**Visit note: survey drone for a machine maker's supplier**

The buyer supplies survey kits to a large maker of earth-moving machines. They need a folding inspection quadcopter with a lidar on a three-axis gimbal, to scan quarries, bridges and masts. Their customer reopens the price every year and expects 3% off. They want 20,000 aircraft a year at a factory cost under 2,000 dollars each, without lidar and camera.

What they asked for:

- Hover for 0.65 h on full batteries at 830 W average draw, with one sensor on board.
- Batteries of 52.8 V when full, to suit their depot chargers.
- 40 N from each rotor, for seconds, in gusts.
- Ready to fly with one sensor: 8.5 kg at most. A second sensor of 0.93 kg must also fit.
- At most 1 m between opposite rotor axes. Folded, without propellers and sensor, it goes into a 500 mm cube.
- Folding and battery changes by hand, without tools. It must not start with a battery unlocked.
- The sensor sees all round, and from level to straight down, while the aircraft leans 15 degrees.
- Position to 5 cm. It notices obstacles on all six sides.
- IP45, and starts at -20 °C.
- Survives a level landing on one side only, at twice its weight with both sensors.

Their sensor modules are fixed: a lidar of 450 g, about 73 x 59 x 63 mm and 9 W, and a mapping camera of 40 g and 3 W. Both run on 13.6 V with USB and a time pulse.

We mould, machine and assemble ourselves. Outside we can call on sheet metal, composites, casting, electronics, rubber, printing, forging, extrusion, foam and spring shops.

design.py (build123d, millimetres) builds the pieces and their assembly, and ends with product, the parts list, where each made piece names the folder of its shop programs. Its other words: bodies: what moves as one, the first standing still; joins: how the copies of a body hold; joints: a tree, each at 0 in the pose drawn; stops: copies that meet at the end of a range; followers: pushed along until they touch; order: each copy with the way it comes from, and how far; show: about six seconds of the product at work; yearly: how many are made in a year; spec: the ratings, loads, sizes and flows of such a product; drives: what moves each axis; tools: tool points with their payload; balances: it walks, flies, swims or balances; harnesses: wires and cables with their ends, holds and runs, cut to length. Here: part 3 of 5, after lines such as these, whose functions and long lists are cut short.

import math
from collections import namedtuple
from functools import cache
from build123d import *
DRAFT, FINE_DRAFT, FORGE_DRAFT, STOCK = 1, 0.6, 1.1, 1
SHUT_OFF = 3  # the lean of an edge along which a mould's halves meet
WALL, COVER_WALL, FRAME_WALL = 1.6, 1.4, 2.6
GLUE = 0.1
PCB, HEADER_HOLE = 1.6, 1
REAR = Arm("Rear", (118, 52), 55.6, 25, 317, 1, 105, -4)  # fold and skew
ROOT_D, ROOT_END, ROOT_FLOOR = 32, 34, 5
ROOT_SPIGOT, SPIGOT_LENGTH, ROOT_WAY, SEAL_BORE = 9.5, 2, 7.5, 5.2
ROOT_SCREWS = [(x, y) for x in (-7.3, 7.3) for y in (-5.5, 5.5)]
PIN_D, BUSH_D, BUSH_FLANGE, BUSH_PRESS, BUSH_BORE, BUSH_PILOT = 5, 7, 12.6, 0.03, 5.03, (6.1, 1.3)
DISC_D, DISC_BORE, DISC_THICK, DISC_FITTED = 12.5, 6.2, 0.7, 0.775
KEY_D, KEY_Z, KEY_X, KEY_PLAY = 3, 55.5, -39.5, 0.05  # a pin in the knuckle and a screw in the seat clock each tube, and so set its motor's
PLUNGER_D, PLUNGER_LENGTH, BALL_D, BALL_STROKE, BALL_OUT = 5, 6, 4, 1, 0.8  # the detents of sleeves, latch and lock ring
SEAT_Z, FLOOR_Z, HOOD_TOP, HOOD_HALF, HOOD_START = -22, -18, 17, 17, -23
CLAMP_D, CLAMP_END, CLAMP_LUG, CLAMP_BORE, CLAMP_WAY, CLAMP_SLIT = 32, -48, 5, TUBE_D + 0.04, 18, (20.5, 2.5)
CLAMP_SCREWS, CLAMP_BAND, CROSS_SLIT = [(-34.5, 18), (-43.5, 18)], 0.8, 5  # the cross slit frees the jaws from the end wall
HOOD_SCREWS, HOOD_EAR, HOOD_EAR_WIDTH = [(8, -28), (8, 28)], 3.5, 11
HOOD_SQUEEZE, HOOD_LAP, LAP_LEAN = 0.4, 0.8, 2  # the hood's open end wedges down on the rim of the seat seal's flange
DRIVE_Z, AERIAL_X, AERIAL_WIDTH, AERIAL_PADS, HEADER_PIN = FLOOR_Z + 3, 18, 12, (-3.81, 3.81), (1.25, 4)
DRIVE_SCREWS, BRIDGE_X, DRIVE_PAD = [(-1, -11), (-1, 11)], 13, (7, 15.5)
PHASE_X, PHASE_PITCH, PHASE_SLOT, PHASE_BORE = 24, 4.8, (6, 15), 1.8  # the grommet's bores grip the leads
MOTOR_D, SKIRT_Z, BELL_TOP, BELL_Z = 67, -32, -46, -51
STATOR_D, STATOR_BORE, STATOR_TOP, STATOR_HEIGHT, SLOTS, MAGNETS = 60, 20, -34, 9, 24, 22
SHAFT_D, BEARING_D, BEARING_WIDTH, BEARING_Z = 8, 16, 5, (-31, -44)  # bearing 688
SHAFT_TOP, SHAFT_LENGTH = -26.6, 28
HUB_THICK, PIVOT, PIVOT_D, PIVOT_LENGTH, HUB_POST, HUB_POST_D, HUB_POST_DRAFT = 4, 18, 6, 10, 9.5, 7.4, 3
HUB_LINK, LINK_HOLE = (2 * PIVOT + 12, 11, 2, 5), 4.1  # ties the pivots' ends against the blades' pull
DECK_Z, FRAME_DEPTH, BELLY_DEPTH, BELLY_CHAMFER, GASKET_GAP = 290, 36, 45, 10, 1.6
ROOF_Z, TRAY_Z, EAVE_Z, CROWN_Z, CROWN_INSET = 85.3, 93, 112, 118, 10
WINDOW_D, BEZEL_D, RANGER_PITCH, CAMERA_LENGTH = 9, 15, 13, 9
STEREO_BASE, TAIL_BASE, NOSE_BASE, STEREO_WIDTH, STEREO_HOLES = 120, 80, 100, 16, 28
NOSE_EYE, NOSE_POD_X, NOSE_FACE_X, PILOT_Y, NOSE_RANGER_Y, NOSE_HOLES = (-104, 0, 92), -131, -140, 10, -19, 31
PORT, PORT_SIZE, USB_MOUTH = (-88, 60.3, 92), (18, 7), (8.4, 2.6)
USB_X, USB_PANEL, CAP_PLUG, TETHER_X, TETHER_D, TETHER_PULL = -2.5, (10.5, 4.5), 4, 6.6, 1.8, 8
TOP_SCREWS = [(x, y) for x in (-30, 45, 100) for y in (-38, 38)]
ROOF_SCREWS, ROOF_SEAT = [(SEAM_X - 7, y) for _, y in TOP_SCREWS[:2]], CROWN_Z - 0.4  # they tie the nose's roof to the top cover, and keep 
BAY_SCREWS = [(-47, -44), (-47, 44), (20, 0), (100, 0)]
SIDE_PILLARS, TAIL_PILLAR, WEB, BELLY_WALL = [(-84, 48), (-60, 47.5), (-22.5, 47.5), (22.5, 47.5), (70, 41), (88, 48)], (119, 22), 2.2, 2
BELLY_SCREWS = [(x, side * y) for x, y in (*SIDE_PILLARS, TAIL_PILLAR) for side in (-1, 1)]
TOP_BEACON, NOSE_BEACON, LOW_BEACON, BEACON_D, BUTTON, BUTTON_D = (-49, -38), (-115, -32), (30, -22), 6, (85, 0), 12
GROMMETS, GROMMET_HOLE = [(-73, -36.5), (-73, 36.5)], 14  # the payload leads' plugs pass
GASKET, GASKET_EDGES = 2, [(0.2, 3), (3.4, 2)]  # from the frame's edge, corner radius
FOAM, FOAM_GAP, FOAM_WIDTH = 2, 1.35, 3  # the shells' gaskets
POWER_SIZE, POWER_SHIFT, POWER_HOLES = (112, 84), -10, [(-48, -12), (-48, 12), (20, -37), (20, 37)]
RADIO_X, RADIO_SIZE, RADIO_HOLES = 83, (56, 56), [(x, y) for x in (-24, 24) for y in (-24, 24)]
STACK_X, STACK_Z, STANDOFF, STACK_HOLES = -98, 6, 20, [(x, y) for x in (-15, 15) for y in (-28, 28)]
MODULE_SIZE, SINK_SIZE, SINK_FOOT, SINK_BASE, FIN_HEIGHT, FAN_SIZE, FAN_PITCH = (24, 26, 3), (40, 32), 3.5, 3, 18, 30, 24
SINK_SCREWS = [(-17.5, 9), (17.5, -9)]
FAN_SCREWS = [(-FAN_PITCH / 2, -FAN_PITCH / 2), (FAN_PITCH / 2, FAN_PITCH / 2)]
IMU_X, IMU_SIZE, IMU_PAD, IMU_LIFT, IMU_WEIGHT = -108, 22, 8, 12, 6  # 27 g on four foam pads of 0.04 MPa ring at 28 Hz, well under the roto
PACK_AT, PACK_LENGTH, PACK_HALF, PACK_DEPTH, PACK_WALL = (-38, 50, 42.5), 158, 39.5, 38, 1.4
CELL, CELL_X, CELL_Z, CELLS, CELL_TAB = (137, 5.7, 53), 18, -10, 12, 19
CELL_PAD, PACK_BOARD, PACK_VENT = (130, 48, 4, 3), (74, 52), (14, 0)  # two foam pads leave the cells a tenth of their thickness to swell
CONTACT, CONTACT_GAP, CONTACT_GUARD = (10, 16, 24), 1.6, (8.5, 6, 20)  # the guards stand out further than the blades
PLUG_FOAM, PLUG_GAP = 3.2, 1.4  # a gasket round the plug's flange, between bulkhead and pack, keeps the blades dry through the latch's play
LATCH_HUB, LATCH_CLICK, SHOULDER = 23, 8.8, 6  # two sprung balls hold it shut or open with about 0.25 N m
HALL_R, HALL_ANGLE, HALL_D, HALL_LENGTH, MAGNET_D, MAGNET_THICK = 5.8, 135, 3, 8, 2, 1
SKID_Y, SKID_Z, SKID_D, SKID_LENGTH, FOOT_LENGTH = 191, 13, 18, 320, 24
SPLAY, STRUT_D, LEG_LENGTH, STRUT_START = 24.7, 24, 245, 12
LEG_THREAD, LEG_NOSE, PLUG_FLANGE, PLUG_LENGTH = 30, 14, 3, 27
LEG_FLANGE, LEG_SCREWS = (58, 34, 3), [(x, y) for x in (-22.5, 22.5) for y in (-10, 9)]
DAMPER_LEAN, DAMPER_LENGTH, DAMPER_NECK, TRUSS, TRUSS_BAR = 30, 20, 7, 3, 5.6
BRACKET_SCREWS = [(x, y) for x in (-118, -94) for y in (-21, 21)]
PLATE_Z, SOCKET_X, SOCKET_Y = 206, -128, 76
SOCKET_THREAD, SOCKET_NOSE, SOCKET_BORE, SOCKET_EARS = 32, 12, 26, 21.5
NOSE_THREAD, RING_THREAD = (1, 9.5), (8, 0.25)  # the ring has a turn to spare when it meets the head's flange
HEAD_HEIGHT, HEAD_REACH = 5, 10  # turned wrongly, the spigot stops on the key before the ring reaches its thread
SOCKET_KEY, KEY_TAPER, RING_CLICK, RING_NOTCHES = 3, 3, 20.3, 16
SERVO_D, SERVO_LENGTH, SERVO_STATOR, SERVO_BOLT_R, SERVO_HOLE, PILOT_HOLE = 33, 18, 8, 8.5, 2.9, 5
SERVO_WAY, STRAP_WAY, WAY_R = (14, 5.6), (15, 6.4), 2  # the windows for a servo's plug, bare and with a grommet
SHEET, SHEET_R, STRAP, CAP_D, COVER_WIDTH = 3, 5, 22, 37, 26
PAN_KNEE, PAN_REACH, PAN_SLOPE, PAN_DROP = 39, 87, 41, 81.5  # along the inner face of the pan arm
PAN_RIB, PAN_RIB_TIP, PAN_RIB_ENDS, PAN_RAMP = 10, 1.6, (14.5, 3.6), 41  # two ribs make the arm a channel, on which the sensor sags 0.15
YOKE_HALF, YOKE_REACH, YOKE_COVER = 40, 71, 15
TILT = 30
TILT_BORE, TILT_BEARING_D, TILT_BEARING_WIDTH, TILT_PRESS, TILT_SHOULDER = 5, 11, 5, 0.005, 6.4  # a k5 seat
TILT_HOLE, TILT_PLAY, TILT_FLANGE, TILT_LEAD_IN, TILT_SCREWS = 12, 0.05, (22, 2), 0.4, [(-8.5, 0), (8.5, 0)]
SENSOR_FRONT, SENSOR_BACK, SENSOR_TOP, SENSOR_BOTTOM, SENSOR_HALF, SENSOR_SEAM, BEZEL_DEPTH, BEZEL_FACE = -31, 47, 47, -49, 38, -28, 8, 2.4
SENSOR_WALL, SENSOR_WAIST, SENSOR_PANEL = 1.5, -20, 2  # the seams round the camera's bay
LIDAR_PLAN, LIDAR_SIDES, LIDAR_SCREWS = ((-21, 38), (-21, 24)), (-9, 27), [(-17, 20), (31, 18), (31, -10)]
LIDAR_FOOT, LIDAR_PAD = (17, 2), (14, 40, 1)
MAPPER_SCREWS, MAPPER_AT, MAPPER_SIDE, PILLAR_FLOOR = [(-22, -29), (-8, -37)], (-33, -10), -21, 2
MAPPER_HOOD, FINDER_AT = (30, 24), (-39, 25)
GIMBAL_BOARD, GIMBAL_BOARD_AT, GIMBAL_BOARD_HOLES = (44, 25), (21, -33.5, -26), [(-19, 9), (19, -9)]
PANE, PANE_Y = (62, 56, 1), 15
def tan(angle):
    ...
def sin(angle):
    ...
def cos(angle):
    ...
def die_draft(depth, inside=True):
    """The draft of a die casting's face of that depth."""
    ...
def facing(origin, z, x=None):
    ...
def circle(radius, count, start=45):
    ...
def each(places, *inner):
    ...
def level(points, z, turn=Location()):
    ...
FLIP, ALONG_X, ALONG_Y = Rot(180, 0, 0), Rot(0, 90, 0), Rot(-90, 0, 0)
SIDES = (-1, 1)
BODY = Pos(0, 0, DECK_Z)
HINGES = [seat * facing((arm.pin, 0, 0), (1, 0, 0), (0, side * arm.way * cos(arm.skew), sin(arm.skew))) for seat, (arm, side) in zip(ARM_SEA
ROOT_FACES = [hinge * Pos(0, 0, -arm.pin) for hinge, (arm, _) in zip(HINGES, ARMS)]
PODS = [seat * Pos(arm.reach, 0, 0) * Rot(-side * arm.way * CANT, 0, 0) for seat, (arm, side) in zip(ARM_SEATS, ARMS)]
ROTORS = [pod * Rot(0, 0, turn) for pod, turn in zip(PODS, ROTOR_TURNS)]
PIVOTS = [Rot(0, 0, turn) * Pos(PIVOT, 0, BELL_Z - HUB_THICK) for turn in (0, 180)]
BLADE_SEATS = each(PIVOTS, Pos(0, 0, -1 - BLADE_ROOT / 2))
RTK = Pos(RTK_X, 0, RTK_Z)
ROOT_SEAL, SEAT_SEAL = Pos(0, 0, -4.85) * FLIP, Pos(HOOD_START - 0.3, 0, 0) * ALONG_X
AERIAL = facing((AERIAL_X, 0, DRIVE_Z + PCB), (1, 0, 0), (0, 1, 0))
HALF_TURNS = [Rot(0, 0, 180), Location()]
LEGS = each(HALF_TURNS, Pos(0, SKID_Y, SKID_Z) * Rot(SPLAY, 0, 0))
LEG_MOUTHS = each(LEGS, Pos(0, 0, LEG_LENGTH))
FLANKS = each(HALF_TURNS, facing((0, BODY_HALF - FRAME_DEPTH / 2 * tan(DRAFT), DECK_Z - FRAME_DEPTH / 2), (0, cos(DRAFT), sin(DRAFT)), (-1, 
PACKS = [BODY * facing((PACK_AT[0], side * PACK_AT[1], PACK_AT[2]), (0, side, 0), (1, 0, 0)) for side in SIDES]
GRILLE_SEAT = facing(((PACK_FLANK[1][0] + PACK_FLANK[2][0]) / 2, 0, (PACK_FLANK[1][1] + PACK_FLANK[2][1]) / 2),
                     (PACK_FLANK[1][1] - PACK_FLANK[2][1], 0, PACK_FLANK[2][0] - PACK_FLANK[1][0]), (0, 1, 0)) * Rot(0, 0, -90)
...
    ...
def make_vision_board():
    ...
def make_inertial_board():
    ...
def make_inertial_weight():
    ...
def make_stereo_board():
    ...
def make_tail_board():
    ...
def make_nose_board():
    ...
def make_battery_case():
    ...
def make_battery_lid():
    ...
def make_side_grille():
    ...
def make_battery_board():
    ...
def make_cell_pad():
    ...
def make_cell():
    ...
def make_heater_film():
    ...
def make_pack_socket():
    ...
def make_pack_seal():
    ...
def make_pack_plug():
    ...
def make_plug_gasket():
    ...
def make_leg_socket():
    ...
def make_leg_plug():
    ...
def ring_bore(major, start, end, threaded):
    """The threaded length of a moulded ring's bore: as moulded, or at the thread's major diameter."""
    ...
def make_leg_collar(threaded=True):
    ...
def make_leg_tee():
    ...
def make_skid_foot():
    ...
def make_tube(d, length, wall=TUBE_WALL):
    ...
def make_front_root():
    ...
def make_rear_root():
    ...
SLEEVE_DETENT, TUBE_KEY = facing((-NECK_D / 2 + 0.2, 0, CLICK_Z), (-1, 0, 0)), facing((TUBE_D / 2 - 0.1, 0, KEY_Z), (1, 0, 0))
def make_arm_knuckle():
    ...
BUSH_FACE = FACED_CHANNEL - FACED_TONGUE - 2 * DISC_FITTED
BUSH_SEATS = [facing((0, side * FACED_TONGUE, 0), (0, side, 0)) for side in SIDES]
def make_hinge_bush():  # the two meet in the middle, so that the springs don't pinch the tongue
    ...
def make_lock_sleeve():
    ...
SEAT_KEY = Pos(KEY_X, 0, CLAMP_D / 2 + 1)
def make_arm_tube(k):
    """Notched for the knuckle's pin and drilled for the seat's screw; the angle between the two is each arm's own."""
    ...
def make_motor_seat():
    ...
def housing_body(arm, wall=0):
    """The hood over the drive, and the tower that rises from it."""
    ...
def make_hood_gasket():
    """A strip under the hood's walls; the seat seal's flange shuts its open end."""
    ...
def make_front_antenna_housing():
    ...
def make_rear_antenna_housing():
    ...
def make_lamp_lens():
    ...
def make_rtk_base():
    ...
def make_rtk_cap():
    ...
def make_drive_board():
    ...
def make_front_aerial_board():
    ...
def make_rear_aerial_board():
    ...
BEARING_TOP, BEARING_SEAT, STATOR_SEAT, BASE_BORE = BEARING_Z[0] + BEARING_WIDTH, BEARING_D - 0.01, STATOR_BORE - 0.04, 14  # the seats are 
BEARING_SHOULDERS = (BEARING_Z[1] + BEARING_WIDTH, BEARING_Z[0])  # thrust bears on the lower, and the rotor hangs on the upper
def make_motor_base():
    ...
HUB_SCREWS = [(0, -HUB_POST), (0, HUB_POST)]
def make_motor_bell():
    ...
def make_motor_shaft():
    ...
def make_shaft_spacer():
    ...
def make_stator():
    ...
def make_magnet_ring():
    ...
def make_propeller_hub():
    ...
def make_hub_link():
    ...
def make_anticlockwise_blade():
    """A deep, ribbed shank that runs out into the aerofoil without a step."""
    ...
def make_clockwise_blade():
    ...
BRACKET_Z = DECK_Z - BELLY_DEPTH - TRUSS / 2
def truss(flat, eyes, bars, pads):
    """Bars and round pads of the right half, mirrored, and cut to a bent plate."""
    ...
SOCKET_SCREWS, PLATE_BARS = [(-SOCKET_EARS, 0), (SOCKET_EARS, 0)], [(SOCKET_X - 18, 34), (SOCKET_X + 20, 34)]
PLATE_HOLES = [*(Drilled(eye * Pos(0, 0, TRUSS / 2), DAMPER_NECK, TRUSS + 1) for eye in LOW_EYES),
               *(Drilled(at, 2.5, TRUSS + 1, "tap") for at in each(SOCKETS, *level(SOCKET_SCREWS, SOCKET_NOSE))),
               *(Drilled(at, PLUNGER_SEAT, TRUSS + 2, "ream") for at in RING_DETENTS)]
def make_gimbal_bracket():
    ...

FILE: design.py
def plate_casting():
    front, side, back = (tuple(eye.position)[:2] for eye in LOW_EYES[:3])
    seat, (fore, aft) = (SOCKET_X, SOCKET_Y), PLATE_BARS
    bars = [(seat, front), (seat, side), (seat, back), (seat, fore), (seat, aft), (fore, (0, 0)), (aft, (0, 0)), (fore, aft), (fore, front)]
    with BuildPart() as plate:
        add(truss(PLATE_Z, LOW_EYES, bars, {seat: 40, (SOCKET_X, SOCKET_Y - RING_CLICK): 9} | {(SOCKET_X + x, SOCKET_Y): 11 for x, _ in SOCKET_SCREWS}))
        with Locations(*each(SOCKETS, Pos(0, 0, SOCKET_NOSE))):
            Bore(SOCKET_THREAD + 0.8, -TRUSS)
    return plate.part


def make_socket_plate():
    with BuildPart() as plate:
        add(plate_casting())
        drill(PLATE_HOLES)
    return plate.part


def make_damper():
    neck, face, middle = DAMPER_NECK / 2, TRUSS / 2, DAMPER_LENGTH / 2
    with BuildPart() as damper:
        with BuildSketch(Plane.XZ):
            with BuildLine():
                Polyline((5, face), (neck, face), (neck, -face), (5, -face), (4, -face - 2), (2, -face - 2), (2, DAMPER_LENGTH + face + 2),
                         (4, DAMPER_LENGTH + face + 2), (5, DAMPER_LENGTH + face), (neck, DAMPER_LENGTH + face), (neck, DAMPER_LENGTH - face), (5, DAMPER_LENGTH - face))
                ThreePointArc((5, DAMPER_LENGTH - face), (7, middle), (5, face))
            make_face()
        revolve(axis=Axis.Z)
    return damper.part


def make_gimbal_socket(stock=0):
    r, bore = SOCKET_THREAD / 2, SOCKET_BORE / 2
    with BuildPart() as socket:
        Turned((0, 0), (r - 1.3, 0), (r - 1.1, NOSE_THREAD[0] + 0.5), (r + stock / 2, NOSE_THREAD[0] + 1.6 + stock / 2), (r + stock, SOCKET_NOSE), (17.5, SOCKET_NOSE), (17.4, SOCKET_NOSE + 2.5), (15, SOCKET_NOSE + 2.5), (14.7, 20), (12.7, 22), (0, 22))
        with Locations((0, 0, SOCKET_NOSE)):
            Rib(2 * SOCKET_EARS + 8, 8, 2.5, 3.8)
            with Locations(*SOCKET_SCREWS):
                Bore(2.9, 2.5)
        Turned((0, 0), (bore + 0.4, 0), (bore, 0.5), (bore - 0.3, 19.5), (5, 19.5), (4.8, 7), (3.2, 7), (3, 22), (0, 22), mode=Mode.SUBTRACT)
        with Locations((0, bore - 0.6, 1)):
            Rib(SOCKET_KEY, 2, 19, 0, -KEY_TAPER)  # the wedge that takes the pan motor's torque
    return socket.part


def make_lock_ring(threaded=True, shut=False):
    floor, mouth = [(0, -2), (0, -4)] if shut else [(13.2, -2), (13.2, -4)], RING_THREAD[0]
    with BuildPart() as ring:
        Turned(*ring_bore(SOCKET_THREAD, *RING_THREAD, threaded), (15.15, -2), *floor, (17, -4), (17.8, -3), (18, mouth - 1.8), (RING_CLICK + 0.9, mouth - 1.8), (RING_CLICK + 1, mouth))
        if shut:
            fillet(edges_at(ring, floor[0][1]), 1)
        with Locations((0, 0, mouth)):
            with PolarLocations(RING_CLICK + 0.5, RING_NOTCHES):
                Rib(4.4, 2.9, -1.8, 0, 0, Mode.SUBTRACT)  # a sprung ball clicks into these
            with PolarLocations(17.7, RING_NOTCHES, 180 / RING_NOTCHES):
                Boss(2.2, -10.5)
    return ring.part


def make_socket_cap(threaded=True):
    return make_lock_ring(threaded, shut=True)


HEAD_SPIGOT, HEAD_FLANGE, HEAD_FLOOR = SOCKET_BORE - 0.4, 30, -2.5
HEAD_HOLES = [Drilled(at, 2.8, 2.7) for at in level(SERVO_BOLTS, -HEAD_HEIGHT, FLIP)]


def head_forging(stock=0.5):
    spigot, flange = HEAD_SPIGOT / 2, HEAD_FLANGE / 2
    with BuildPart() as head:
        Turned((0, -HEAD_HEIGHT), (12.9, -HEAD_HEIGHT), (13, -2), (flange, -2), (flange, stock), (spigot + stock, stock), (spigot + stock / 2, HEAD_REACH - 0.4 - stock / 2),
               (spigot - 0.4, HEAD_REACH), (11.35, HEAD_REACH), (10.9, HEAD_FLOOR), (0, HEAD_FLOOR))
        with Locations((0, spigot - 0.9, 0.5)):
            Rib(SOCKET_KEY, 3.4, HEAD_REACH, 0, -KEY_TAPER, Mode.SUBTRACT)
        Rib(*SERVO_WAY, -HEAD_HEIGHT, WAY_R, 0, Mode.SUBTRACT)
    return head.part


def make_gimbal_head():
    with BuildPart() as head:
        add(head_forging(0))
        drill(HEAD_HOLES)
    return head.part


# Gimbal
def bent_strap(plane, path):
    """A strip along a path that gives its inner face; it bends to the right."""
    outer = inset(path, SHEET)
    for end, near in ((0, 1), (-1, -2)):
        along = (Vector(path[near]) - Vector(path[end])).normalized()
        outer[end] = tuple(Vector(path[end]) + along.rotate(Axis.Z, 90 if end == 0 else -90) * SHEET)[:2]
    face = outline(path + outer[::-1])
    for points, r in ((path, SHEET_R), (outer, SHEET_R + SHEET)):
        face = face.fillet_2d(r, [face.vertices().sort_by_distance((*point, 0))[0] for point in points[1:-1]])
    extrude(plane * face, STRAP / 2, both=True)


def servo_flange():
    Rod(SERVO_D, SHEET)
    with Locations(*SERVO_BOLTS):
        Bore(SERVO_HOLE, SHEET)


PAN_PATH = [(0, 0), (PAN_KNEE, 0), (PAN_REACH, (PAN_KNEE - PAN_REACH) * tan(PAN_SLOPE)), (PAN_REACH, -PAN_DROP)]
YOKE_PATH = [(0, YOKE_HALF), (YOKE_REACH, YOKE_HALF), (YOKE_REACH, -YOKE_HALF), (0, -YOKE_HALF)]
PAN_COVER_SCREWS, ROLL_CAP_SCREWS, YOKE_COVER_SCREWS, COVER_FLOOR = [(24, 5), (33, 5)], [(-11.5, 0), (11.5, 0)], [(26, 5.5), (58, 5.5)], 2.5
PAN_TAPS = [Drilled(at, 2, SHEET, "tap") for at in level(PAN_COVER_SCREWS, SHEET) + each([ROLL_SEAT * FLIP], *level(ROLL_CAP_SCREWS, SHEET))]
YOKE_TAPS = [Drilled(at, 2, SHEET, "tap") for at in each(YOKE_CHEEKS, *level(YOKE_COVER_SCREWS, SHEET))]
PAN_FLANGES = [Location(), ROLL_SEAT * FLIP]
PAN_WAY, YOKE_WAY = PAN_FLANGES[1] * Pos(0, 0, SHEET), YOKE_CHEEKS[1] * Pos(0, 0, SHEET)  # where a lead reaches its servo
PAN_HOLES = [*PAN_TAPS, *(Drilled(at, SERVO_HOLE, SHEET + 1) for at in each(PAN_FLANGES, *level(SERVO_BOLTS, SHEET)))]
YOKE_HOLES = [*YOKE_TAPS, Drilled(YOKE_CHEEKS[0] * Pos(0, 0, SHEET), TILT_HOLE, SHEET + 1, "ream"),
              *(Drilled(at, 2, SHEET, "tap") for at in each(YOKE_CHEEKS[:1], *level(TILT_SCREWS, SHEET)))]
TILT_PIN_HOLES = [Drilled(at, 2.4, TILT_FLANGE[1] + 1) for at in level(TILT_SCREWS, SHEET + TILT_FLANGE[1])]


def pan_arm_casting():
    tip = STRAP / 2 - PAN_RIB * tan(2.2)
    half = [(STRAP / 2, 0), (tip, PAN_RIB), (tip - PAN_RIB_TIP, PAN_RIB), (tip - PAN_RIB_TIP - (PAN_RIB - SHEET) * tan(4.5), SHEET)]
    with BuildPart() as arm:
        with BuildLine(Plane.XZ) as path:
            FilletPolyline(*PAN_PATH, radius=SHEET_R)
        sweep(Plane.YZ * outline(half + [(-y, z) for y, z in half[::-1]]), path.wire())
        for flange, end in zip((PAN_FLANGES[0], PAN_FLANGES[1] * Rot(0, 0, 90)), PAN_RIB_ENDS):
            with Locations(flange * Pos(0, 0, SHEET)):
                Prism(Plane.XZ, [(-1, 0), (end, 0), (end + PAN_RIB / tan(PAN_RAMP), PAN_RIB), (-1, PAN_RIB)], STRAP, mode=Mode.SUBTRACT)
                Rod(SERVO_D, -SHEET)
        with Locations(PAN_WAY):
            Rib(*STRAP_WAY, -SHEET, WAY_R, 0, Mode.SUBTRACT)
    return arm.part


def make_pan_arm():
    with BuildPart() as arm:
        add(pan_arm_casting())
        drill(PAN_HOLES)
    return arm.part


def make_yoke():
    with BuildPart() as yoke:
        bent_strap(Plane.XY, YOKE_PATH)
        with Locations(YOKE_CHEEKS[1], Pos(YOKE_REACH, 0, 0) * ALONG_X):
            servo_flange()
            Bore(PILOT_HOLE, SHEET)
        with Locations(YOKE_CHEEKS[0]):
            Rod(SERVO_D, SHEET)
        with Locations(YOKE_WAY):
            Rib(*STRAP_WAY, -SHEET, WAY_R, 0, Mode.SUBTRACT)
        drill(YOKE_HOLES)
    return yoke.part


def tilt_pin_profile():
    """(radius, z) of journal, shoulder, pilot and flange; the yoke's inner face is z = 0."""
    journal, pilot, seat = (TILT_BORE + TILT_PRESS) / 2, (TILT_HOLE - TILT_PLAY) / 2, SENSOR_HALF - YOKE_HALF
    tip, flange = seat - TILT_BEARING_WIDTH + 0.2, TILT_FLANGE[0] / 2
    return [(journal - TILT_LEAD_IN, tip), (journal, tip + TILT_LEAD_IN), (journal, seat), (TILT_SHOULDER / 2, seat), (TILT_SHOULDER / 2, 0),
            (pilot - TILT_LEAD_IN, 0), (pilot, TILT_LEAD_IN), (pilot, SHEET), (flange, SHEET), (flange, SHEET + TILT_FLANGE[1])]


def make_tilt_pin():
    profile = tilt_pin_profile()
    with BuildPart() as pin:
        Turned((0, profile[0][1]), *profile, (0, profile[-1][1]))
        drill(TILT_PIN_HOLES)
    return pin.part


PAN_COVER, PAN_COVER_END = 12, CAP_D / 2 + 0.2 - PAN_DROP


def cover_wells(points, top):
    """Wells in which the screws draw a cover onto the strap."""
    with Locations(*level(points, SHEET)):
        Boss(6.4, top - SHEET - 1, -DRAFT)
        Bore(2.3, COVER_FLOOR)
        with Locations((0, 0, COVER_FLOOR)):
            Boss(4.2, top, -DRAFT, Mode.SUBTRACT)


def channel_edges(room):
    """The edges of a cover's room, without those of its two open faces."""
    mouths = [edge for axis in (Axis.X, Axis.Z) for edge in room.faces().sort_by(axis)[0].edges()]
    return [edge for edge in room.edges() if edge not in mouths]


def pan_cover_body(wall=0):
    top, back = PAN_COVER - wall, PAN_REACH + PAN_COVER - wall
    knee = PAN_KNEE + top * tan(PAN_SLOPE / 2)
    with BuildPart() as body:
        Prism(Plane.XZ, [(0, -70), (back + 0.6, -70), (back, top - (back - knee) * tan(PAN_SLOPE)), (knee, top), (0, top)], 20)
        half = COVER_WIDTH / 2 - 0.55 - wall
        Prism(Plane.YZ, [(-half - 0.9, -70), (half + 0.9, -70), (half, top), (-half, top)], 120, mode=Mode.INTERSECT)
        if wall:
            fillet(channel_edges(body), wall / 2)
        Boss(CAP_D - 2 * wall, top)
    return body.part


def under_pan_arm(lift=0):
    with BuildPart() as under:
        with Locations((lift, 0, lift)):
            Prism(Plane.XZ, [(-80, 0), *PAN_PATH[1:3], (PAN_REACH + (PAN_PATH[2][1] - PAN_COVER_END) * tan(SHUT_OFF), PAN_COVER_END), (180, PAN_COVER_END), (180, -150), (-80, -150)], 80)
    return under.part


def make_pan_cover():
    with BuildPart() as cover:
        add(pan_cover_body())
        add(pan_cover_body(COVER_WALL), mode=Mode.SUBTRACT)
        add(under_pan_arm(), mode=Mode.SUBTRACT)
        with Locations((0, 0, PAN_COVER)):
            Bore(SERVO_D + 0.7, -2)
        cover_wells(PAN_COVER_SCREWS, PAN_COVER)
    return cover.part


def roll_cap_room():
    with BuildPart() as room:
        Boss(SERVO_D + 0.6, PAN_COVER + 0.4)
        with Locations((0, 16)):
            Rib(STRAP + 1.4, 10, PAN_COVER - 1.5, 0, SHUT_OFF)
    return room.part


def make_roll_cap():
    with BuildPart() as cap:
        Boss(CAP_D, PAN_COVER + 2)
        fillet(cap.edges().group_by(Axis.Z)[-1], 2)
        add(roll_cap_room(), mode=Mode.SUBTRACT)
        cover_wells(ROLL_CAP_SCREWS, PAN_COVER + 2)
    return cap.part


YOKE_COVER_END = SERVO_D / 2 + 1 - YOKE_HALF


def yoke_cover_body(wall=0):
    top, back, half = YOKE_COVER - 1 - wall, YOKE_REACH + 13 - wall, COVER_WIDTH / 2 - 0.5 - wall
    with BuildPart() as body:
        Prism(Plane.XZ, [(0, -30), (back + 0.5, -30), (back, -2 - wall / 2), (YOKE_REACH - wall / 2, top), (0, top)], 20)
        Prism(Plane.YZ, [(-half - 0.5, -30), (half + 0.5, -30), (half, top), (-half, top)], 120, mode=Mode.INTERSECT)
        if wall:
            fillet(channel_edges(body), wall / 2)
        with BuildSketch(Plane.XZ) as drum:
            add(outline([(0, 0), (CAP_D / 2 - wall, 0), (CAP_D / 2 - 0.3 - wall, top - 0.5), (CAP_D / 2 - 2 - wall, top + 1), (0, top + 1)]))
            if wall:
                fillet(drum.vertices().filter_by(lambda vertex: vertex.X > wall and vertex.Y > wall), wall)
        revolve(axis=Axis.Z)
    return body.part


def inside_yoke(lift=0):
    with BuildPart() as inside:
        with Locations((lift, 0, lift)):
            Prism(Plane.XZ, [(-80, 0), (YOKE_REACH, 0), (YOKE_REACH - YOKE_COVER_END * tan(SHUT_OFF), YOKE_COVER_END), (180, YOKE_COVER_END), (180, -90), (-80, -90)], 80)
    return inside.part


def make_yoke_cover():
    with BuildPart() as cover:
        add(yoke_cover_body())
        add(yoke_cover_body(COVER_WALL), mode=Mode.SUBTRACT)
        add(inside_yoke(), mode=Mode.SUBTRACT)
        cover_wells(YOKE_COVER_SCREWS, YOKE_COVER - 1)
    return cover.part


def sensor_body(height, wall=0):
    with BuildPart() as body:
        with Locations((0, (SENSOR_TOP + SENSOR_BOTTOM) / 2, SENSOR_SEAM)):
            Rib(2 * (SENSOR_BACK - wall), SENSOR_TOP - SENSOR_BOTTOM - 2 * wall, height - math.copysign(wall, height), 4 - wall, die_draft(height, wall))
        if not wall:
            chamfer(body.faces().sort_by(Axis.Z)[-1 if height > 0 else 0].edges(), 0.8)
        else:
            fillet(body.faces().sort_by(Axis.Z)[-1 if height > 0 else 0].edges(), 0.8)
    return body.part


SHELL_DEPTH, LID_DEPTH, TILT_SEAT = SENSOR_HALF - SENSOR_SEAM, -SENSOR_HALF - SENSOR_SEAM, SERVO_LENGTH - YOKE_HALF


def screw_pillars(places, height):
    """Hollow pillars that rise from an outer face; the screw's head lies at their far end."""
    with Locations(*each(places, Pos(0, 0, height))):
        Boss(9, 1 - height, -die_draft(height - PILLAR_FLOOR))
        Boss(3.4, -PILLAR_FLOOR, -die_draft(PILLAR_FLOOR), Mode.SUBTRACT)
        with Locations((0, 0, -PILLAR_FLOOR)):
            Boss(6.2, PILLAR_FLOOR - height, -die_draft(height - PILLAR_FLOOR), Mode.SUBTRACT)


def sensor_seams(side):
    with Locations((0, SENSOR_WAIST, side * SENSOR_HALF)):
        Rib(2 * SENSOR_BACK, 1.4, -side * 0.4, 0, 20, Mode.SUBTRACT)
    with Locations((SENSOR_PANEL, (SENSOR_WAIST + SENSOR_BOTTOM) / 2, side * SENSOR_HALF)):
        Rib(1.4, SENSOR_WAIST - SENSOR_BOTTOM, -side * 0.4, 0, 20, Mode.SUBTRACT)


SHELL_MOUTH = Plane((SENSOR_FRONT, 0, 0), z_dir=(cos(FINE_DRAFT), 0, -sin(FINE_DRAFT)))
TILT_BEARING_SEAT = Drilled(Pos(0, 0, SENSOR_HALF), TILT_BEARING_D + 0.03, TILT_BEARING_WIDTH)  # bearing 685, bonded


def shell_casting():
    with BuildPart() as shell:
        add(sensor_body(SHELL_DEPTH))
        add(sensor_body(SHELL_DEPTH, SENSOR_WALL), mode=Mode.SUBTRACT)
        split(bisect_by=SHELL_MOUTH)
        screw_pillars(level(LIDAR_SCREWS, SENSOR_HALF, FLIP), SENSOR_HALF - LIDAR_SIDES[1])
        with Locations(TILT_BEARING_SEAT.place):
            Boss(15.4, -7, 4)
            Boss(10, -5.5, 4.5, Mode.SUBTRACT)
        sensor_seams(1)
    return shell.part


def make_sensor_shell():
    with BuildPart() as shell:
        add(shell_casting())
        drill([TILT_BEARING_SEAT])
    return shell.part


BOARD_POSTS = [Drilled(Pos(GIMBAL_BOARD_AT) * Pos(hole), 2, 5, "blind") for hole in GIMBAL_BOARD_HOLES]


def lid_casting():
    well = -SENSOR_HALF - TILT_SEAT
    with BuildPart() as lid:
        add(sensor_body(LID_DEPTH))
        add(sensor_body(LID_DEPTH, SENSOR_WALL), mode=Mode.SUBTRACT)
        split(bisect_by=Plane((SENSOR_FRONT + SENSOR_SEAM * tan(FINE_DRAFT), 0, SENSOR_SEAM), z_dir=(cos(1.5), 0, sin(1.5))))
        with Locations((0, 0, TILT_SEAT + 2)):
            Boss(SERVO_D + 3.8, well - 1, -die_draft(well))
            Rib(SERVO_WAY[0] + 0.5, SERVO_WAY[1] + 0.5, -2, WAY_R, die_draft(2), Mode.SUBTRACT)
        with Locations((0, 0, TILT_SEAT)):
            Boss(SERVO_D + 0.8, well, -die_draft(well), Mode.SUBTRACT)
            with Locations(*level(SERVO_BOLTS, 2)):
                Boss(SERVO_HOLE + 0.3, -2, die_draft(2), Mode.SUBTRACT)
        screw_pillars(level(LIDAR_SCREWS, -SENSOR_HALF), SENSOR_HALF + LIDAR_SIDES[0])
        screw_pillars(level(MAPPER_SCREWS, -SENSOR_HALF), SENSOR_HALF + MAPPER_SIDE)
        with Locations(*[post.place for post in BOARD_POSTS]):
            Boss(4.2, 1 - SENSOR_HALF - GIMBAL_BOARD_AT[2], -3)
        sensor_seams(-1)
    return lid.part


def make_sensor_lid():
    with BuildPart() as lid:
        add(lid_casting())
        drill(BOARD_POSTS)
    return lid.part


def make_sensor_bezel():
    with BuildPart() as bezel:
        with Locations((0, (SENSOR_TOP + SENSOR_BOTTOM) / 2)):
            Rib(2 * SENSOR_HALF, SENSOR_TOP - SENSOR_BOTTOM, BEZEL_DEPTH, 3, 3)
            chamfer(bezel.faces().sort_by(Axis.Z)[-1].edges(), 1.2)
            Rib(2 * SENSOR_HALF - 4.4, SENSOR_TOP - SENSOR_BOTTOM - 4.4, BEZEL_DEPTH - BEZEL_FACE, 1.5, 3, Mode.SUBTRACT)
        fillet(edges_at(bezel, BEZEL_DEPTH - BEZEL_FACE), 1.1)
        with Locations((0, PANE_Y, BEZEL_DEPTH)):
            Rib(PANE[0] + 1, PANE[1] + 1, -PANE[2], 4.5, 0, Mode.SUBTRACT)
            Rib(PANE[0] - 5, PANE[1] - 5, -3, 3, 0, Mode.SUBTRACT)
        with Locations((0, SENSOR_WAIST, BEZEL_DEPTH)):
            Rib(2 * SENSOR_HALF, 1.4, -0.6, 0, 20, Mode.SUBTRACT)
        with Locations(MAPPER_WINDOW):
            Rib(*MAPPER_HOOD, 1.5, 3, 10)
            Rib(MAPPER_HOOD[0] - 5, MAPPER_HOOD[1] - 5, 1.5, 1, -30, Mode.SUBTRACT)
        windows([MAPPER_WINDOW], 3, 17)
        windows([FINDER_WINDOW], 3)
    return bezel.part


def make_gimbal_board():
    return make_slab(*GIMBAL_BOARD, PCB, 2, GIMBAL_BOARD_HOLES)


# Bought units, seals and standard parts
SERVO_THREAD = 4.5
LIDAR_THREADS, MAPPER_THREADS = level(LIDAR_SCREWS, LIDAR_SIDES[0]) + level(LIDAR_SCREWS, LIDAR_SIDES[1], FLIP), level(MAPPER_SCREWS, MAPPER_SIDE)

LIDAR_SOCKET, MAPPER_SOCKET = facing((31, LIDAR_PLAN[1][0], 8), (0, -1, 0), (1, 0, 0)), facing((-3, -39, -3), (1, 0, 0), (0, 1, 0))
SERVO_SOCKET, UNIT_SOCKET = (12.8, 4.3, -2.5), (7.8, 4.3, -2.5)  # JST GH 9 and GH 5


def make_servo_stator():
    with BuildPart() as stator:
        Rod(SERVO_D, SERVO_STATOR - 0.3)
        Rod(28, 12)
        with Locations(FLIP):
            Rib(*SERVO_SOCKET, 0, 0, Mode.SUBTRACT)
        with Locations(*SERVO_BOLTS):
            Bore(2.5, SERVO_THREAD)
    return stator.part


def make_servo_rotor():
    with BuildPart() as rotor:
        Turned((14.1, SERVO_STATOR), (SERVO_D / 2, SERVO_STATOR), (SERVO_D / 2, SERVO_LENGTH), (0, SERVO_LENGTH), (0, 12.1), (14.1, 12.1))
        with Locations((0, 0, SERVO_LENGTH)):
            Rib(*SERVO_SOCKET, 0, 0, Mode.SUBTRACT)
        with Locations(*level(SERVO_BOLTS, SERVO_LENGTH)):
            Bore(2.5, -SERVO_THREAD)
    return rotor.part


def make_lidar():
    with BuildPart() as lidar:
        Block(*LIDAR_PLAN, LIDAR_SIDES)
        Block((-35, LIDAR_PLAN[0][0]), (PANE_Y - 24, PANE_Y + 23), LIDAR_SIDES)
        Block((-35, -24), (PANE_Y - 24, PANE_Y + 23), (-27, 27))
        with Locations((*LIDAR_FOOT, 0)):
            Rib(*LIDAR_PAD[:2], SENSOR_HALF - SENSOR_WALL - LIDAR_PAD[2], 0, 0)
        with Locations(*LIDAR_THREADS):
            Bore(3, 5)
        with Locations(LIDAR_SOCKET):
            Rib(*UNIT_SOCKET, 0, 0, Mode.SUBTRACT)
    return lidar.part


def make_mapping_camera():
    with BuildPart() as camera:
        with Locations((0, *MAPPER_AT)):
            Block((-26, -3), (-11, 11), (-11, 11))
            with Locations(Pos(-26, 0, 0) * ALONG_X):
                Rod(15, -10)
        with Locations((0, FINDER_AT[0], 0)):
            Block((-26, -21), (-4.5, 4.5), (0, FINDER_AT[1] + 4.5))
            with Locations(Pos(-26, 0, FINDER_AT[1]) * ALONG_X):
                Rod(7, -10)
        with Locations(*MAPPER_THREADS):
            Bore(3, 5)
        with Locations(MAPPER_SOCKET):
            Rib(*UNIT_SOCKET, 0, 0, Mode.SUBTRACT)
    return camera.part


def make_camera(base, d, length):
    with BuildPart() as camera:
        Rib(base, base, 4, 0, 0)
        Rod(d, length)
    return camera.part


def make_ranger(length):
    with BuildPart() as ranger:
        Rib(RANGER_PITCH + 8, 9, 4, 0, 0)
        with GridLocations(RANGER_PITCH, 0, 2, 1):
            Rod(7, length)
    return ranger.part


def make_turned(*profile):
    with BuildPart() as part:
        Turned(*profile)
    return part.part


def make_disc(d, height):
    return make_turned(*corners(0, d / 2, 0, height))


def make_ring(bore, d, height):
    return make_turned(*corners(bore / 2, d / 2, 0, height))


def make_wave_washer(bore, d):
    return make_ring(bore, d, 0.5)


def make_disc_spring():
    """As fitted; its inner edge stands on z = 0."""
    return make_turned((DISC_BORE / 2, 0), (DISC_D / 2, DISC_FITTED - DISC_THICK), (DISC_D / 2, DISC_FITTED), (DISC_BORE / 2, DISC_THICK))


def make_plunger():
    r, bore = PLUNGER_D / 2, BALL_D / 2 + 0.05
    return make_turned((0, -PLUNGER_LENGTH), (r - 0.3, -PLUNGER_LENGTH), (r, 0.5 - PLUNGER_LENGTH), (r, -0.2), (r - 0.2, 0), (math.sqrt(BALL_STROKE * (BALL_D - BALL_STROKE)), 0),
                       (bore, -0.4), (bore, -BALL_D), (0, -BALL_D))


def make_plunger_ball():
    with BuildPart() as ball:
        with Locations((0, 0, BALL_OUT - BALL_D / 2)):
            Sphere(BALL_D / 2)
    return ball.part


def make_lamp_header():
    """In the aerial board's coordinates: two bent pins in a bar."""
    with BuildPart() as header:
        Block((-5, 5), (0, 2.5), (-2.5, 0))
        with Locations(*[(x, 0, 0) for x in AERIAL_PADS]):
            with Locations((0, 0, -HEADER_PIN[0])):
                Block((-0.3, 0.3), (-PCB - 0.6, HEADER_PIN[1] + 0.3), (-0.3, 0.3))
            with Locations((0, HEADER_PIN[1], 0)):
                Block((-0.3, 0.3), (-0.3, 0.3), (-HEADER_PIN[0], PCB + 0.8))
    return header.part


def make_insert(d):
    return make_ring(d, INSERT_D[d], -INSERT_LENGTH)


def make_cable_seal(hole, liner=()):
    """Grips the arm's harness, and is squeezed by an eighth in its hole."""
    return make_turned(*(liner or [(SEAL_BORE / 2, -2.6)]), (hole / 2 - 0.4, -2.6), (0.535 * hole, -2), (0.535 * hole, 0), (hole / 2 + 1.2, 0), (hole / 2 + 1.2, 1.2), (SEAL_BORE / 2, 1.2))


def make_root_seal():
    return make_cable_seal(ROOT_SPIGOT, [(SEAL_BORE / 2, -10.2), (ROOT_WAY / 2 - 0.2, -10.2), (ROOT_WAY / 2, -2.6)])

def make_seat_seal():
    with BuildPart() as flange:
        add(housing_body(REAR, COVER_WALL - HOOD_SQUEEZE))
        split(bisect_by=Plane((HOOD_START - 0.1, 0, SEAT_Z), z_dir=(cos(FORGE_DRAFT), 0, sin(FORGE_DRAFT))))
        split(bisect_by=Plane((HOOD_START + HOOD_LAP, 0, FLOOR_Z), z_dir=(-cos(LAP_LEAN), 0, sin(LAP_LEAN))))
    with BuildPart() as seal:
        add(SEAT_SEAL.inverse() * flange.part)
        Hole(SEAL_BORE / 2)
        add(make_cable_seal(CLAMP_WAY))
    return seal.part


def make_lead_grommet():  # shuts the way of the motor's leads, and grips each of them
    width, length = PHASE_SLOT
    with BuildPart() as grommet:
        Rib(width + 0.25, length + 0.25, SEAT_Z - FLOOR_Z - 2, 2.6, 3)
        Rib(width + 1.8, length + 1.8, 0.8, 3.4)
        with Locations(*[(0, k * PHASE_PITCH, 0.8) for k in (-1, 0, 1)]):
            Bore(PHASE_BORE, -7)
    return grommet.part


def make_strap_grommet():
    length, width = STRAP_WAY
    with BuildPart() as grommet:
        Rib(length + 0.25, width + 0.25, 0.1 - SHEET, WAY_R + 0.1, 3)
        Rib(length + 1, width + 0.7, 0.8, WAY_R)
        with Locations((0, 0, 0.8)):
            Rib(length - 1.6, width - 1.5, -SHEET - 1, 0.8, 0, Mode.SUBTRACT)
    return grommet.part


def make_grommet():
    r = GROMMET_HOLE / 2
    return make_turned((2, -1.5), (r + 1.5, -1.5), (r + 1.5, 0), (r, 0), (r, BELLY_WALL), (r + 1.5, BELLY_WALL), (r + 1.5, BELLY_WALL + 1.5), (2, BELLY_WALL + 1.5))


def make_damper_pin():  # holds the payload if a damper pulls out
    return make_turned((0, -1), (5, -1), (5, 0), (2.1, 0), (2.1, 5), (1.5, 6), (1.5, 30.5), (1, 31), (0, 31))


def make_head_contacts():
    with BuildPart() as contacts:
        with Locations((0, 0, -2.5)):
            Rod(12, 6.5)
            Rib(*SERVO_SOCKET[:2], -HEAD_HEIGHT, 0, 0)
    return contacts.part


def make_beacon():
    with BuildPart() as beacon:
        Boss(BEACON_D + 2.5, 16, 5)
        fillet(beacon.edges().group_by(Axis.Z)[-1], 2.5)
        Rod(BEACON_D, -4)
    return beacon.part


def make_port_socket():  # USB-C
    with BuildPart() as socket:
        Rib(14, 9, -1.5, 1, 0)
        Rib(11, 7, -9, 1, 0)
        Rib(*USB_PANEL, WALL, 1.9, 0)
        with Locations((0, 0, WALL)):
            Rib(*USB_MOUTH, -6.5, 1.2, 0, Mode.SUBTRACT)
    return socket.part


def make_fan_frame():
    with BuildPart() as frame:
        Rib(FAN_SIZE, FAN_SIZE, 10, 2.5, 0)
        Bore(27.6, 10)
        Rod(16, 1.8)
        with PolarLocations(11, 3, -90):
            Rib(8, 3.4, 1.8, 0, 0)
        with GridLocations(FAN_PITCH, FAN_PITCH, 2, 2):
            Bore(3.2, 10)
    return frame.part


def make_fan_rotor():
    with BuildPart() as rotor:
        with Locations((0, 0, 5.8)):
            Cylinder(8, 7.4)
            with PolarLocations(10, 7):
                Box(5.6, 7, 0.7, rotation=(40, 0, 0))
    return rotor.part


def make_standoff():
    with BuildPart() as standoff:
        with BuildSketch():
            RegularPolygon(2.5, 6, major_radius=False)
        extrude(amount=STANDOFF)
        Rod(2.5, -6)
        with Locations((0, 0, STANDOFF)):
            Bore(2.5, -7)
    return standoff.part


CAP_HEADS = {2: (3.8, 2, 1.5), 2.5: (4.5, 2.5, 2), 3: (5.5, 3, 2.5), 4: (7, 4, 3)}  # ISO 4762: across, high, key
BUTTON_HEADS = {2.5: (4.7, 1.4, 1.5), 3: (5.7, 1.65, 2), 4: (7.6, 2.2, 2.5)}  # ISO 7380


def key_socket(top, key, depth):
    extrude(outline(circle(key / 2 / cos(30), 6, 0), 0, top), -depth, mode=Mode.SUBTRACT)


def shank(d, length):
    return [(d / 2, 0), (d / 2, 0.12 * d - length), (0.38 * d, -length), (0, -length)]


def make_cap_screw(d, length):
    across, high, key = CAP_HEADS[d]
    with BuildPart() as screw:
        Turned((0, high), (0.45 * across, high), (across / 2, 0.9 * high), (across / 2, 0), *shank(d, length))
        key_socket(high, key, 0.55 * high)
    return screw.part


def make_button_screw(d, length):
    across, high, key = BUTTON_HEADS[d]
    with BuildPart() as screw:
        Turned((0, high), (0.24 * across, high), (0.42 * across, 0.55 * high), (across / 2, 0.15 * high), (across / 2, 0), *shank(d, length))
        key_socket(high, key, 0.6 * high)
    return screw.part


def make_flanged_screw(length):  # ISO 7380-2 M4
    with BuildPart() as screw:
        add(make_button_screw(4, length))
        Rod(9.4, 0.8)
    return screw.part


def make_sunk_screw(length):  # ISO 10642 M3
    with BuildPart() as screw:
        Turned((0, 0), (3.36, 0), (1.5, -1.86), *shank(3, length)[1:])
        key_socket(0, 2, 1.3)
    return screw.part


def make_tapping_screw(d, length):
    with BuildPart() as screw:
        Turned((0, 0.83 * d), (0.63 * d, 0.83 * d), (0.95 * d, 0.48 * d), (0.95 * d, 0), (d / 2, 0), (d / 2, 0.8 * d - length), (0.1 * d, -length), (0, -length))
        with Locations(Pos(0, 0, 0.83 * d), Pos(0, 0, 0.83 * d) * Rot(0, 0, 90)):
            Box(d, 0.22 * d, 0.9 * d, mode=Mode.SUBTRACT)
    return screw.part


def make_shoulder_screw():
    with BuildPart() as screw:
        Turned((0, SHOULDER + 4), (4.1, SHOULDER + 4), (4.5, SHOULDER + 3.6), (4.5, SHOULDER), (2.5, SHOULDER), (2.5, 0), (1.5, 0), (1.5, -1), (2, -1), *shank(4, 5)[1:])
        key_socket(SHOULDER + 4, 2.5, 2)
    return screw.part


DETENTS = each(HINGES, SLEEVE_DETENT) + each([BODY * LATCH], *LATCH_DETENTS) + RING_DETENTS


def put(piece, places, *inner):
    """A copy at each place, or at each inner place of each."""
    return [place * piece for place in (each(places, *inner) if inner else places)]


if __name__ == "__main__":
    small_tapping, board_screw, servo_screw = make_tapping_screw(2.2, 6.5), make_cap_screw(2.5, 5), make_cap_screw(2.5, 6)
    stereo_eyes, tail_eye, nose_eye = each([BODY], *SIDE_EYES, *FLAT_EYES), BODY * TAIL, BODY * NOSE
    tilt_stator = TILT_MOTOR * Rot(0, 0, -TILT)
    assembly = Compound(children=[
        BODY * make_core_frame(),  # Core frame-1
        *put(make_insert(4), [BODY], *ROOT_INSERTS, LATCH),  # Large insert
        *put(make_insert(3), [BODY], *WALL_INSERTS, *PILLAR_INSERTS),  # Middle insert
        *put(make_insert(2.5), [BODY], *BOARD_INSERTS),  # Small insert
        BODY * make_bay_housing(),  # Bay housing-1
        *put(make_slab(8.6, 74, 0.3), [BODY], *VENT_FILTERS),  # Vent filter
        BODY * make_top_cover(),  # Top cover-1
        BODY * make_nose_shell(),  # Nose shell-1
        BODY * make_belly_cover(),  # Belly cover-1
        BODY * Pos(0, 0, -FRAME_DEPTH - (GASKET + GASKET_GAP) / 2) * make_belly_gasket(),  # Belly gasket-1
        BODY * Pos(0, 0, TRAY_Z) * make_top_gasket(),  # Top gasket-1
        BODY * make_bay_gasket(),  # Bay gasket-1
        BODY * SEAM.offset(-FOAM).location * make_nose_gasket(),  # Nose gasket-1
        BODY * SILL.location * make_sill_gasket(),  # Sill gasket-1
        *put(make_tapping_screw(2.9, 9.5), [BODY], *level(BAY_SCREWS, -FRAME_WALL, FLIP)),  # Bay screw
        *put(small_tapping, [BODY], *level(TOP_SCREWS, CROWN_Z), *level(ROOF_SCREWS, ROOF_SEAT)),  # Top screw
        *put(make_button_screw(3, 8), [BODY], *level(BELLY_SCREWS, -BELLY_DEPTH, FLIP)),  # Belly screw
        *put(make_cap_screw(3, 8), each([BODY], *NOSE_POSTS), Pos(0, 0, 2.04)),  # Nose screw
        *put(make_port_cap(), [BODY], *PORTS),  # Port cap
        *put(make_port_socket(), each([BODY], *PORTS), Pos(USB_X, 0, -WALL)),  # Port socket
        *put(make_beacon(), [BODY], *BEACONS),  # Beacon
        BODY * Pos(*BUTTON, CROWN_Z) * make_turned((0, 2), (4.5, 2), (4.5, 1.4), (7, 1.2), (7.5, 0), (BUTTON_D / 2, 0), (BUTTON_D / 2, -9), (0, -9)),  # Power button-1
        *put(make_grommet(), [BODY], *level(GROMMETS, -BELLY_DEPTH)),  # Grommet
        BODY * LATCH * make_battery_latch(),  # Battery latch-1
        BODY * LATCH * Pos(0, 0, SHOULDER - 0.55) * make_ring(5.3, 10, 0.5),  # Latch washer-1
        BODY * LATCH * make_shoulder_screw(),  # Latch screw-1
        BODY * LATCH * HALL_SEAT * Pos(0, 0, GLUE) * make_disc(MAGNET_D, MAGNET_THICK),  # Latch magnet-1
        BODY * HALL * make_disc(HALL_D, HALL_LENGTH),  # Latch sensor-1

        BODY * POWER * make_power_board(),  # Power board-1
        BODY * RADIO * make_radio_board(),  # Radio board-1
        BODY * FLIGHT * make_flight_board(),  # Flight board-1
        BODY * VISION * make_vision_board(),  # Vision board-1
        *put(board_screw, [BODY], *each([POWER], *level(POWER_HOLES, PCB)), *each([RADIO], *level(RADIO_HOLES, PCB)), *each([VISION], *level(STACK_HOLES, PCB))),  # Board screw
        *put(make_standoff(), [BODY * FLIGHT], *level(STACK_HOLES, PCB)),  # Standoff
        BODY * SINK * make_slab(*MODULE_SIZE),  # Vision module-1
        BODY * SINK * Pos(0, 0, MODULE_SIZE[2]) * make_slab(*MODULE_SIZE[:2], SINK_FOOT - MODULE_SIZE[2]),  # Module pad-1
        BODY * SINK * make_heat_sink(),  # Heat sink-1
        *put(servo_screw, [BODY * VISION], *level(SINK_SCREWS, 0, FLIP)),  # Sink screw
        BODY * FAN * make_fan_frame(),  # Fan frame-1
        BODY * FAN * make_fan_rotor(),  # Fan rotor-1
        *put(make_cap_screw(2.5, 16), [BODY * FAN], *level(FAN_SCREWS, 10)),  # Fan screw
        *put(make_inertial_isolator(), [BODY * IMU], *(Pos(x * (IMU_SIZE - IMU_PAD) / 2, y * (IMU_SIZE - IMU_PAD) / 2) for x in SIDES for y in SIDES)),  # Inertial isolator
        BODY * IMU * Pos(0, 0, IMU_LIFT) * make_inertial_weight(),  # Inertial weight-1
        BODY * IMU * Pos(0, 0, IMU_LIFT + IMU_WEIGHT) * make_inertial_board(),  # Inertial board-1

        *put(make_stereo_board(), stereo_eyes),  # Stereo board
        tail_eye * make_tail_board(),  # Tail board-1
        nose_eye * make_nose_board(),  # Nose board-1
        *put(make_camera(8, 7, CAMERA_LENGTH), [at for eye in stereo_eyes for at in eye_row(eye, STEREO_BASE, PCB)[:2]] + eye_row(tail_eye, TAIL_BASE, PCB)[:2]),  # Vision camera
        *put(make_ranger(CAMERA_LENGTH), [*stereo_eyes, tail_eye], Pos(0, 0, PCB)),  # Ranger
        *put(make_camera(8, 8, 22), eye_row(nose_eye, NOSE_BASE, PCB)[:2]),  # Nose camera
        nose_eye * Pos(NOSE_RANGER_Y, 0, PCB) * Rot(0, 0, 90) * make_ranger(28),  # Nose ranger-1
        nose_eye * Pos(PILOT_Y, 0, PCB) * make_camera(16, 14, 32),  # Pilot camera-1
        *put(small_tapping, [*(eye * Pos(side * STEREO_HOLES, 0, z) * turn for eye, z, turn in ((stereo_eyes[2], PCB, Location()), (stereo_eyes[3], 0, FLIP)) for side in SIDES), *(nose_eye * Pos(side * NOSE_HOLES, 0) * FLIP for side in SIDES)]),  # Camera board screw
        *put(make_disc(WINDOW_D, 1), each([BODY], *sum(WALL_WINDOWS, []), *ROOF_WINDOWS, *BELLY_WINDOWS, *NOSE_WINDOWS) + [BEZEL * FINDER_WINDOW], Pos(0, 0, -1.3)),  # Sensor window
        *put(make_disc(17, 1), [BODY * PILOT_WINDOW, BEZEL * MAPPER_WINDOW], Pos(0, 0, -1.3)),  # Camera window

        *put(make_battery_case(), PACKS),  # Battery case
        *put(make_battery_lid(), PACKS),  # Battery lid
        *put(make_side_grille(), PACKS, GRILLE_SEAT),  # Side grille
        *put(make_cell(), PACKS, *[Pos(CELL_X, (k - (CELLS - 1) / 2) * CELL[1], CELL_Z) for k in range(CELLS)]),  # Cell
        *put(make_cell_pad(), PACKS, *[facing((CELL_X + CELL[0] / 2, side * CELLS * CELL[1] / 2, CELL_Z), (0, side, 0), (1, 0, 0)) for side in SIDES]),  # Cell pad
        *put(make_disc(11, 0.3), PACKS, GRILLE_SEAT * Pos(*PACK_VENT, -PACK_WALL) * FLIP),  # Pack vent
        *put(make_heater_film(), PACKS, Pos(CELL_X, 0, CELL_Z + CELL[2] / 2)),  # Heater film
        *put(make_battery_board(), PACKS, facing((CONTACT[0] + PCB, 0, CELL_Z), (-1, 0, 0), (0, 1, 0))),  # Battery board
        *put(make_pack_socket(), PACKS),  # Pack socket
        *put(make_pack_seal(), PACKS, Pos(0.1, 0, -CONTACT[2] / 2) * ALONG_X),  # Pack seal
        *put(make_pack_plug(), PACKS),  # Pack plug
        *put(make_plug_gasket(), PACKS, Plane.YZ.offset(-(PLUG_FOAM + PLUG_GAP) / 2).location),  # Plug gasket

        *put(make_leg_socket(), LEG_MOUTHS),  # Leg socket
        *put(make_button_screw(3, 8), FLANKS, *level(LEG_SCREWS, LEG_FLANGE[2])),  # Leg screw
        *put(make_leg_plug(), LEG_MOUTHS),  # Leg plug
        *put(make_leg_collar(), LEG_MOUTHS),  # Leg collar
        *put(make_tube(STRUT_D, LEG_LENGTH - PLUG_FLANGE - STRUT_START), LEGS, Pos(0, 0, STRUT_START)),  # Strut
        *put(make_leg_tee(), LEGS),  # Leg tee
        *put(make_tube(SKID_D, SKID_LENGTH), LEGS, Pos(-SKID_LENGTH / 2, 0, 0) * ALONG_X),  # Skid
        *put(make_skid_foot(), LEGS, *each(HALF_TURNS, Pos(SKID_LENGTH / 2, 0, 0) * ALONG_X)),  # Skid foot

        *put(make_front_root(), HINGES[:2]),  # Front root
        *put(make_rear_root(), HINGES[2:]),  # Rear root
        *put(make_cap_screw(4, 10), ROOT_FACES, *level(ROOT_SCREWS, ROOT_FLOOR)),  # Root screw
        *put(make_root_seal(), ROOT_FACES, ROOT_SEAL),  # Root seal
        *put(make_disc(PIN_D, 32), HINGES, Pos(0, -16, 0) * ALONG_Y),  # Hinge pin
        *put(make_hinge_bush(), HINGES, *BUSH_SEATS),  # Hinge bush
        *put(make_disc_spring(), each(each(HINGES, *BUSH_SEATS), Pos(0, 0, BUSH_FACE + DISC_FITTED)), FLIP, Location()),  # Hinge spring
        *put(make_plunger(), DETENTS),  # Detent plunger
        *put(make_plunger_ball(), DETENTS),  # Detent ball
        *put(make_disc(KEY_D, 4), HINGES, TUBE_KEY * FLIP),  # Tube pin
        *put(make_arm_knuckle(), HINGES),  # Arm knuckle
        *put(make_lock_sleeve(), HINGES),  # Lock sleeve
        HINGES[0] * make_arm_tube(0),  # Front right tube-1
        HINGES[1] * make_arm_tube(1),  # Front left tube-1
        HINGES[2] * make_arm_tube(2),  # Rear left tube-1
        HINGES[3] * make_arm_tube(3),  # Rear right tube-1

        *put(make_motor_seat(), PODS),  # Motor seat
        *put(make_cap_screw(3, 12), PODS, *level(CLAMP_SCREWS, CLAMP_LUG)),  # Clamp screw
        *put(make_button_screw(KEY_D, 6), PODS, SEAT_KEY),  # Tube screw
        *put(make_seat_seal(), PODS, SEAT_SEAL),  # Seat seal
        *put(make_lead_grommet(), PODS, Pos(PHASE_X, 0, FLOOR_Z)),  # Lead grommet
        *put(make_hood_gasket(), PODS, Pos(0, 0, FLOOR_Z)),  # Hood gasket
        *put(make_sunk_screw(10), PODS, *level(MOTOR_BOLTS, FLOOR_Z - 0.04)),  # Motor screw
        *put(make_slab(DRIVE_PAD[1] - DRIVE_PAD[0], 28, DRIVE_Z - FLOOR_Z), PODS, Pos(sum(DRIVE_PAD) / 2, 0, FLOOR_Z)),  # Drive pad
        *put(make_drive_board(), PODS, Pos(0, 0, DRIVE_Z)),  # Drive board
        *put(make_cap_screw(2, 6), PODS, *level(DRIVE_SCREWS, DRIVE_Z + PCB)),  # Drive screw
        *put(make_lamp_header(), PODS, AERIAL),  # Lamp header
        *put(make_front_aerial_board(), PODS[:2], AERIAL),  # Front aerial board
        *put(make_rear_aerial_board(), PODS[2:], AERIAL),  # Rear aerial board
        *put(make_front_antenna_housing(), PODS[:2]),  # Front antenna housing
        *put(make_rear_antenna_housing(), PODS[2:]),  # Rear antenna housing
        *put(make_lamp_lens(), PODS),  # Lamp lens
        *put(make_button_screw(2.5, 6), PODS, *level(HOOD_SCREWS, FLOOR_Z + HOOD_EAR)),  # Housing screw
        *put(make_rtk_base(), PODS[2:], RTK),  # RTK base
        *put(make_turned((0, 0), (18, 0), (18, 5), (13, 5), (13, 36), (0, 36)), PODS[2:], RTK * Pos(0, 0, 2.5)),  # RTK antenna
        *put(make_rtk_cap(), PODS[2:], RTK * Pos(0, 0, 2.5)),  # RTK cap
        *put(small_tapping, each(PODS[2:], RTK), *level(RTK_SCREWS, 4.5)),  # RTK screw

        *put(make_motor_base(), PODS),  # Motor base
        *put(make_stator(), PODS, Pos(0, 0, STATOR_TOP)),  # Motor stator
        *put(make_ring(10.8, BEARING_D, BEARING_WIDTH), PODS, *[Pos(0, 0, z) for z in BEARING_Z]),  # Motor bearing outer
        *put(make_ring(SHAFT_D, 10.6, BEARING_WIDTH), PODS, *[Pos(0, 0, z) for z in BEARING_Z]),  # Motor bearing inner
        *put(make_shaft_spacer(), ROTORS, Pos(0, 0, BEARING_SHOULDERS[0])),  # Shaft spacer
        *put(make_magnet_ring(), ROTORS),  # Magnet ring
        *put(make_motor_bell(), ROTORS),  # Motor bell
        *put(make_motor_shaft(), ROTORS, Pos(0, 0, SHAFT_TOP)),  # Motor shaft
        *put(make_flanged_screw(8), ROTORS, Pos(0, 0, BEARING_TOP)),  # Shaft screw
        *put(make_propeller_hub(), ROTORS),  # Propeller hub
        *put(make_cap_screw(3, 20), ROTORS, *level(HUB_SCREWS, BELL_Z - HUB_THICK - PIVOT_LENGTH, FLIP)),  # Hub screw
        *put(make_anticlockwise_blade(), ROTORS[0::2], *BLADE_SEATS),  # Anticlockwise blade
        *put(make_clockwise_blade(), ROTORS[1::2], *BLADE_SEATS),  # Clockwise blade
        *put(make_ring(4.1, PIVOT_D, PIVOT_LENGTH), each(ROTORS, *PIVOTS), FLIP),  # Pivot sleeve
        *put(make_ring(6.2, 11, 1), each(ROTORS, *PIVOTS), FLIP),  # Blade washer
        *put(make_wave_washer(6.4, 11), each(ROTORS, *PIVOTS), Pos(0, 0, 0.05 - PIVOT_LENGTH)),  # Blade spring
        *put(make_hub_link(), ROTORS, Pos(0, 0, BELL_Z - HUB_THICK - PIVOT_LENGTH) * FLIP),  # Hub link

        *put(make_button_screw(4, 18), each(ROTORS, *PIVOTS), FLIP * Pos(0, 0, PIVOT_LENGTH + HUB_LINK[2])),  # Blade screw

        make_gimbal_bracket(),  # Gimbal bracket-1
        *put(make_cap_screw(3, 10), level(BRACKET_SCREWS, BRACKET_Z - TRUSS / 2, FLIP)),  # Bracket screw
        *put(make_damper(), LOW_EYES),  # Damper
        *put(make_damper_pin(), LOW_EYES, Pos(0, 0, -TRUSS / 2 - 2)),  # Damper pin
        *put(make_ring(2.9, 10, 1), HIGH_EYES, Pos(0, 0, TRUSS / 2 + 4)),  # Damper washer
        make_socket_plate(),  # Socket plate-1
        *put(make_gimbal_socket(), SOCKETS),  # Gimbal socket
        *put(board_screw, SOCKETS, *level(SOCKET_SCREWS, SOCKET_NOSE + 2.5)),  # Socket screw
        *put(make_disc(12, 3), SOCKETS, Pos(0, 0, 4)),  # Socket contacts
        SOCKETS[1] * make_socket_cap(),  # Socket cap-1
        SOCKETS[0] * make_lock_ring(),  # Lock ring-1
        SOCKETS[0] * make_gimbal_head(),  # Gimbal head-1
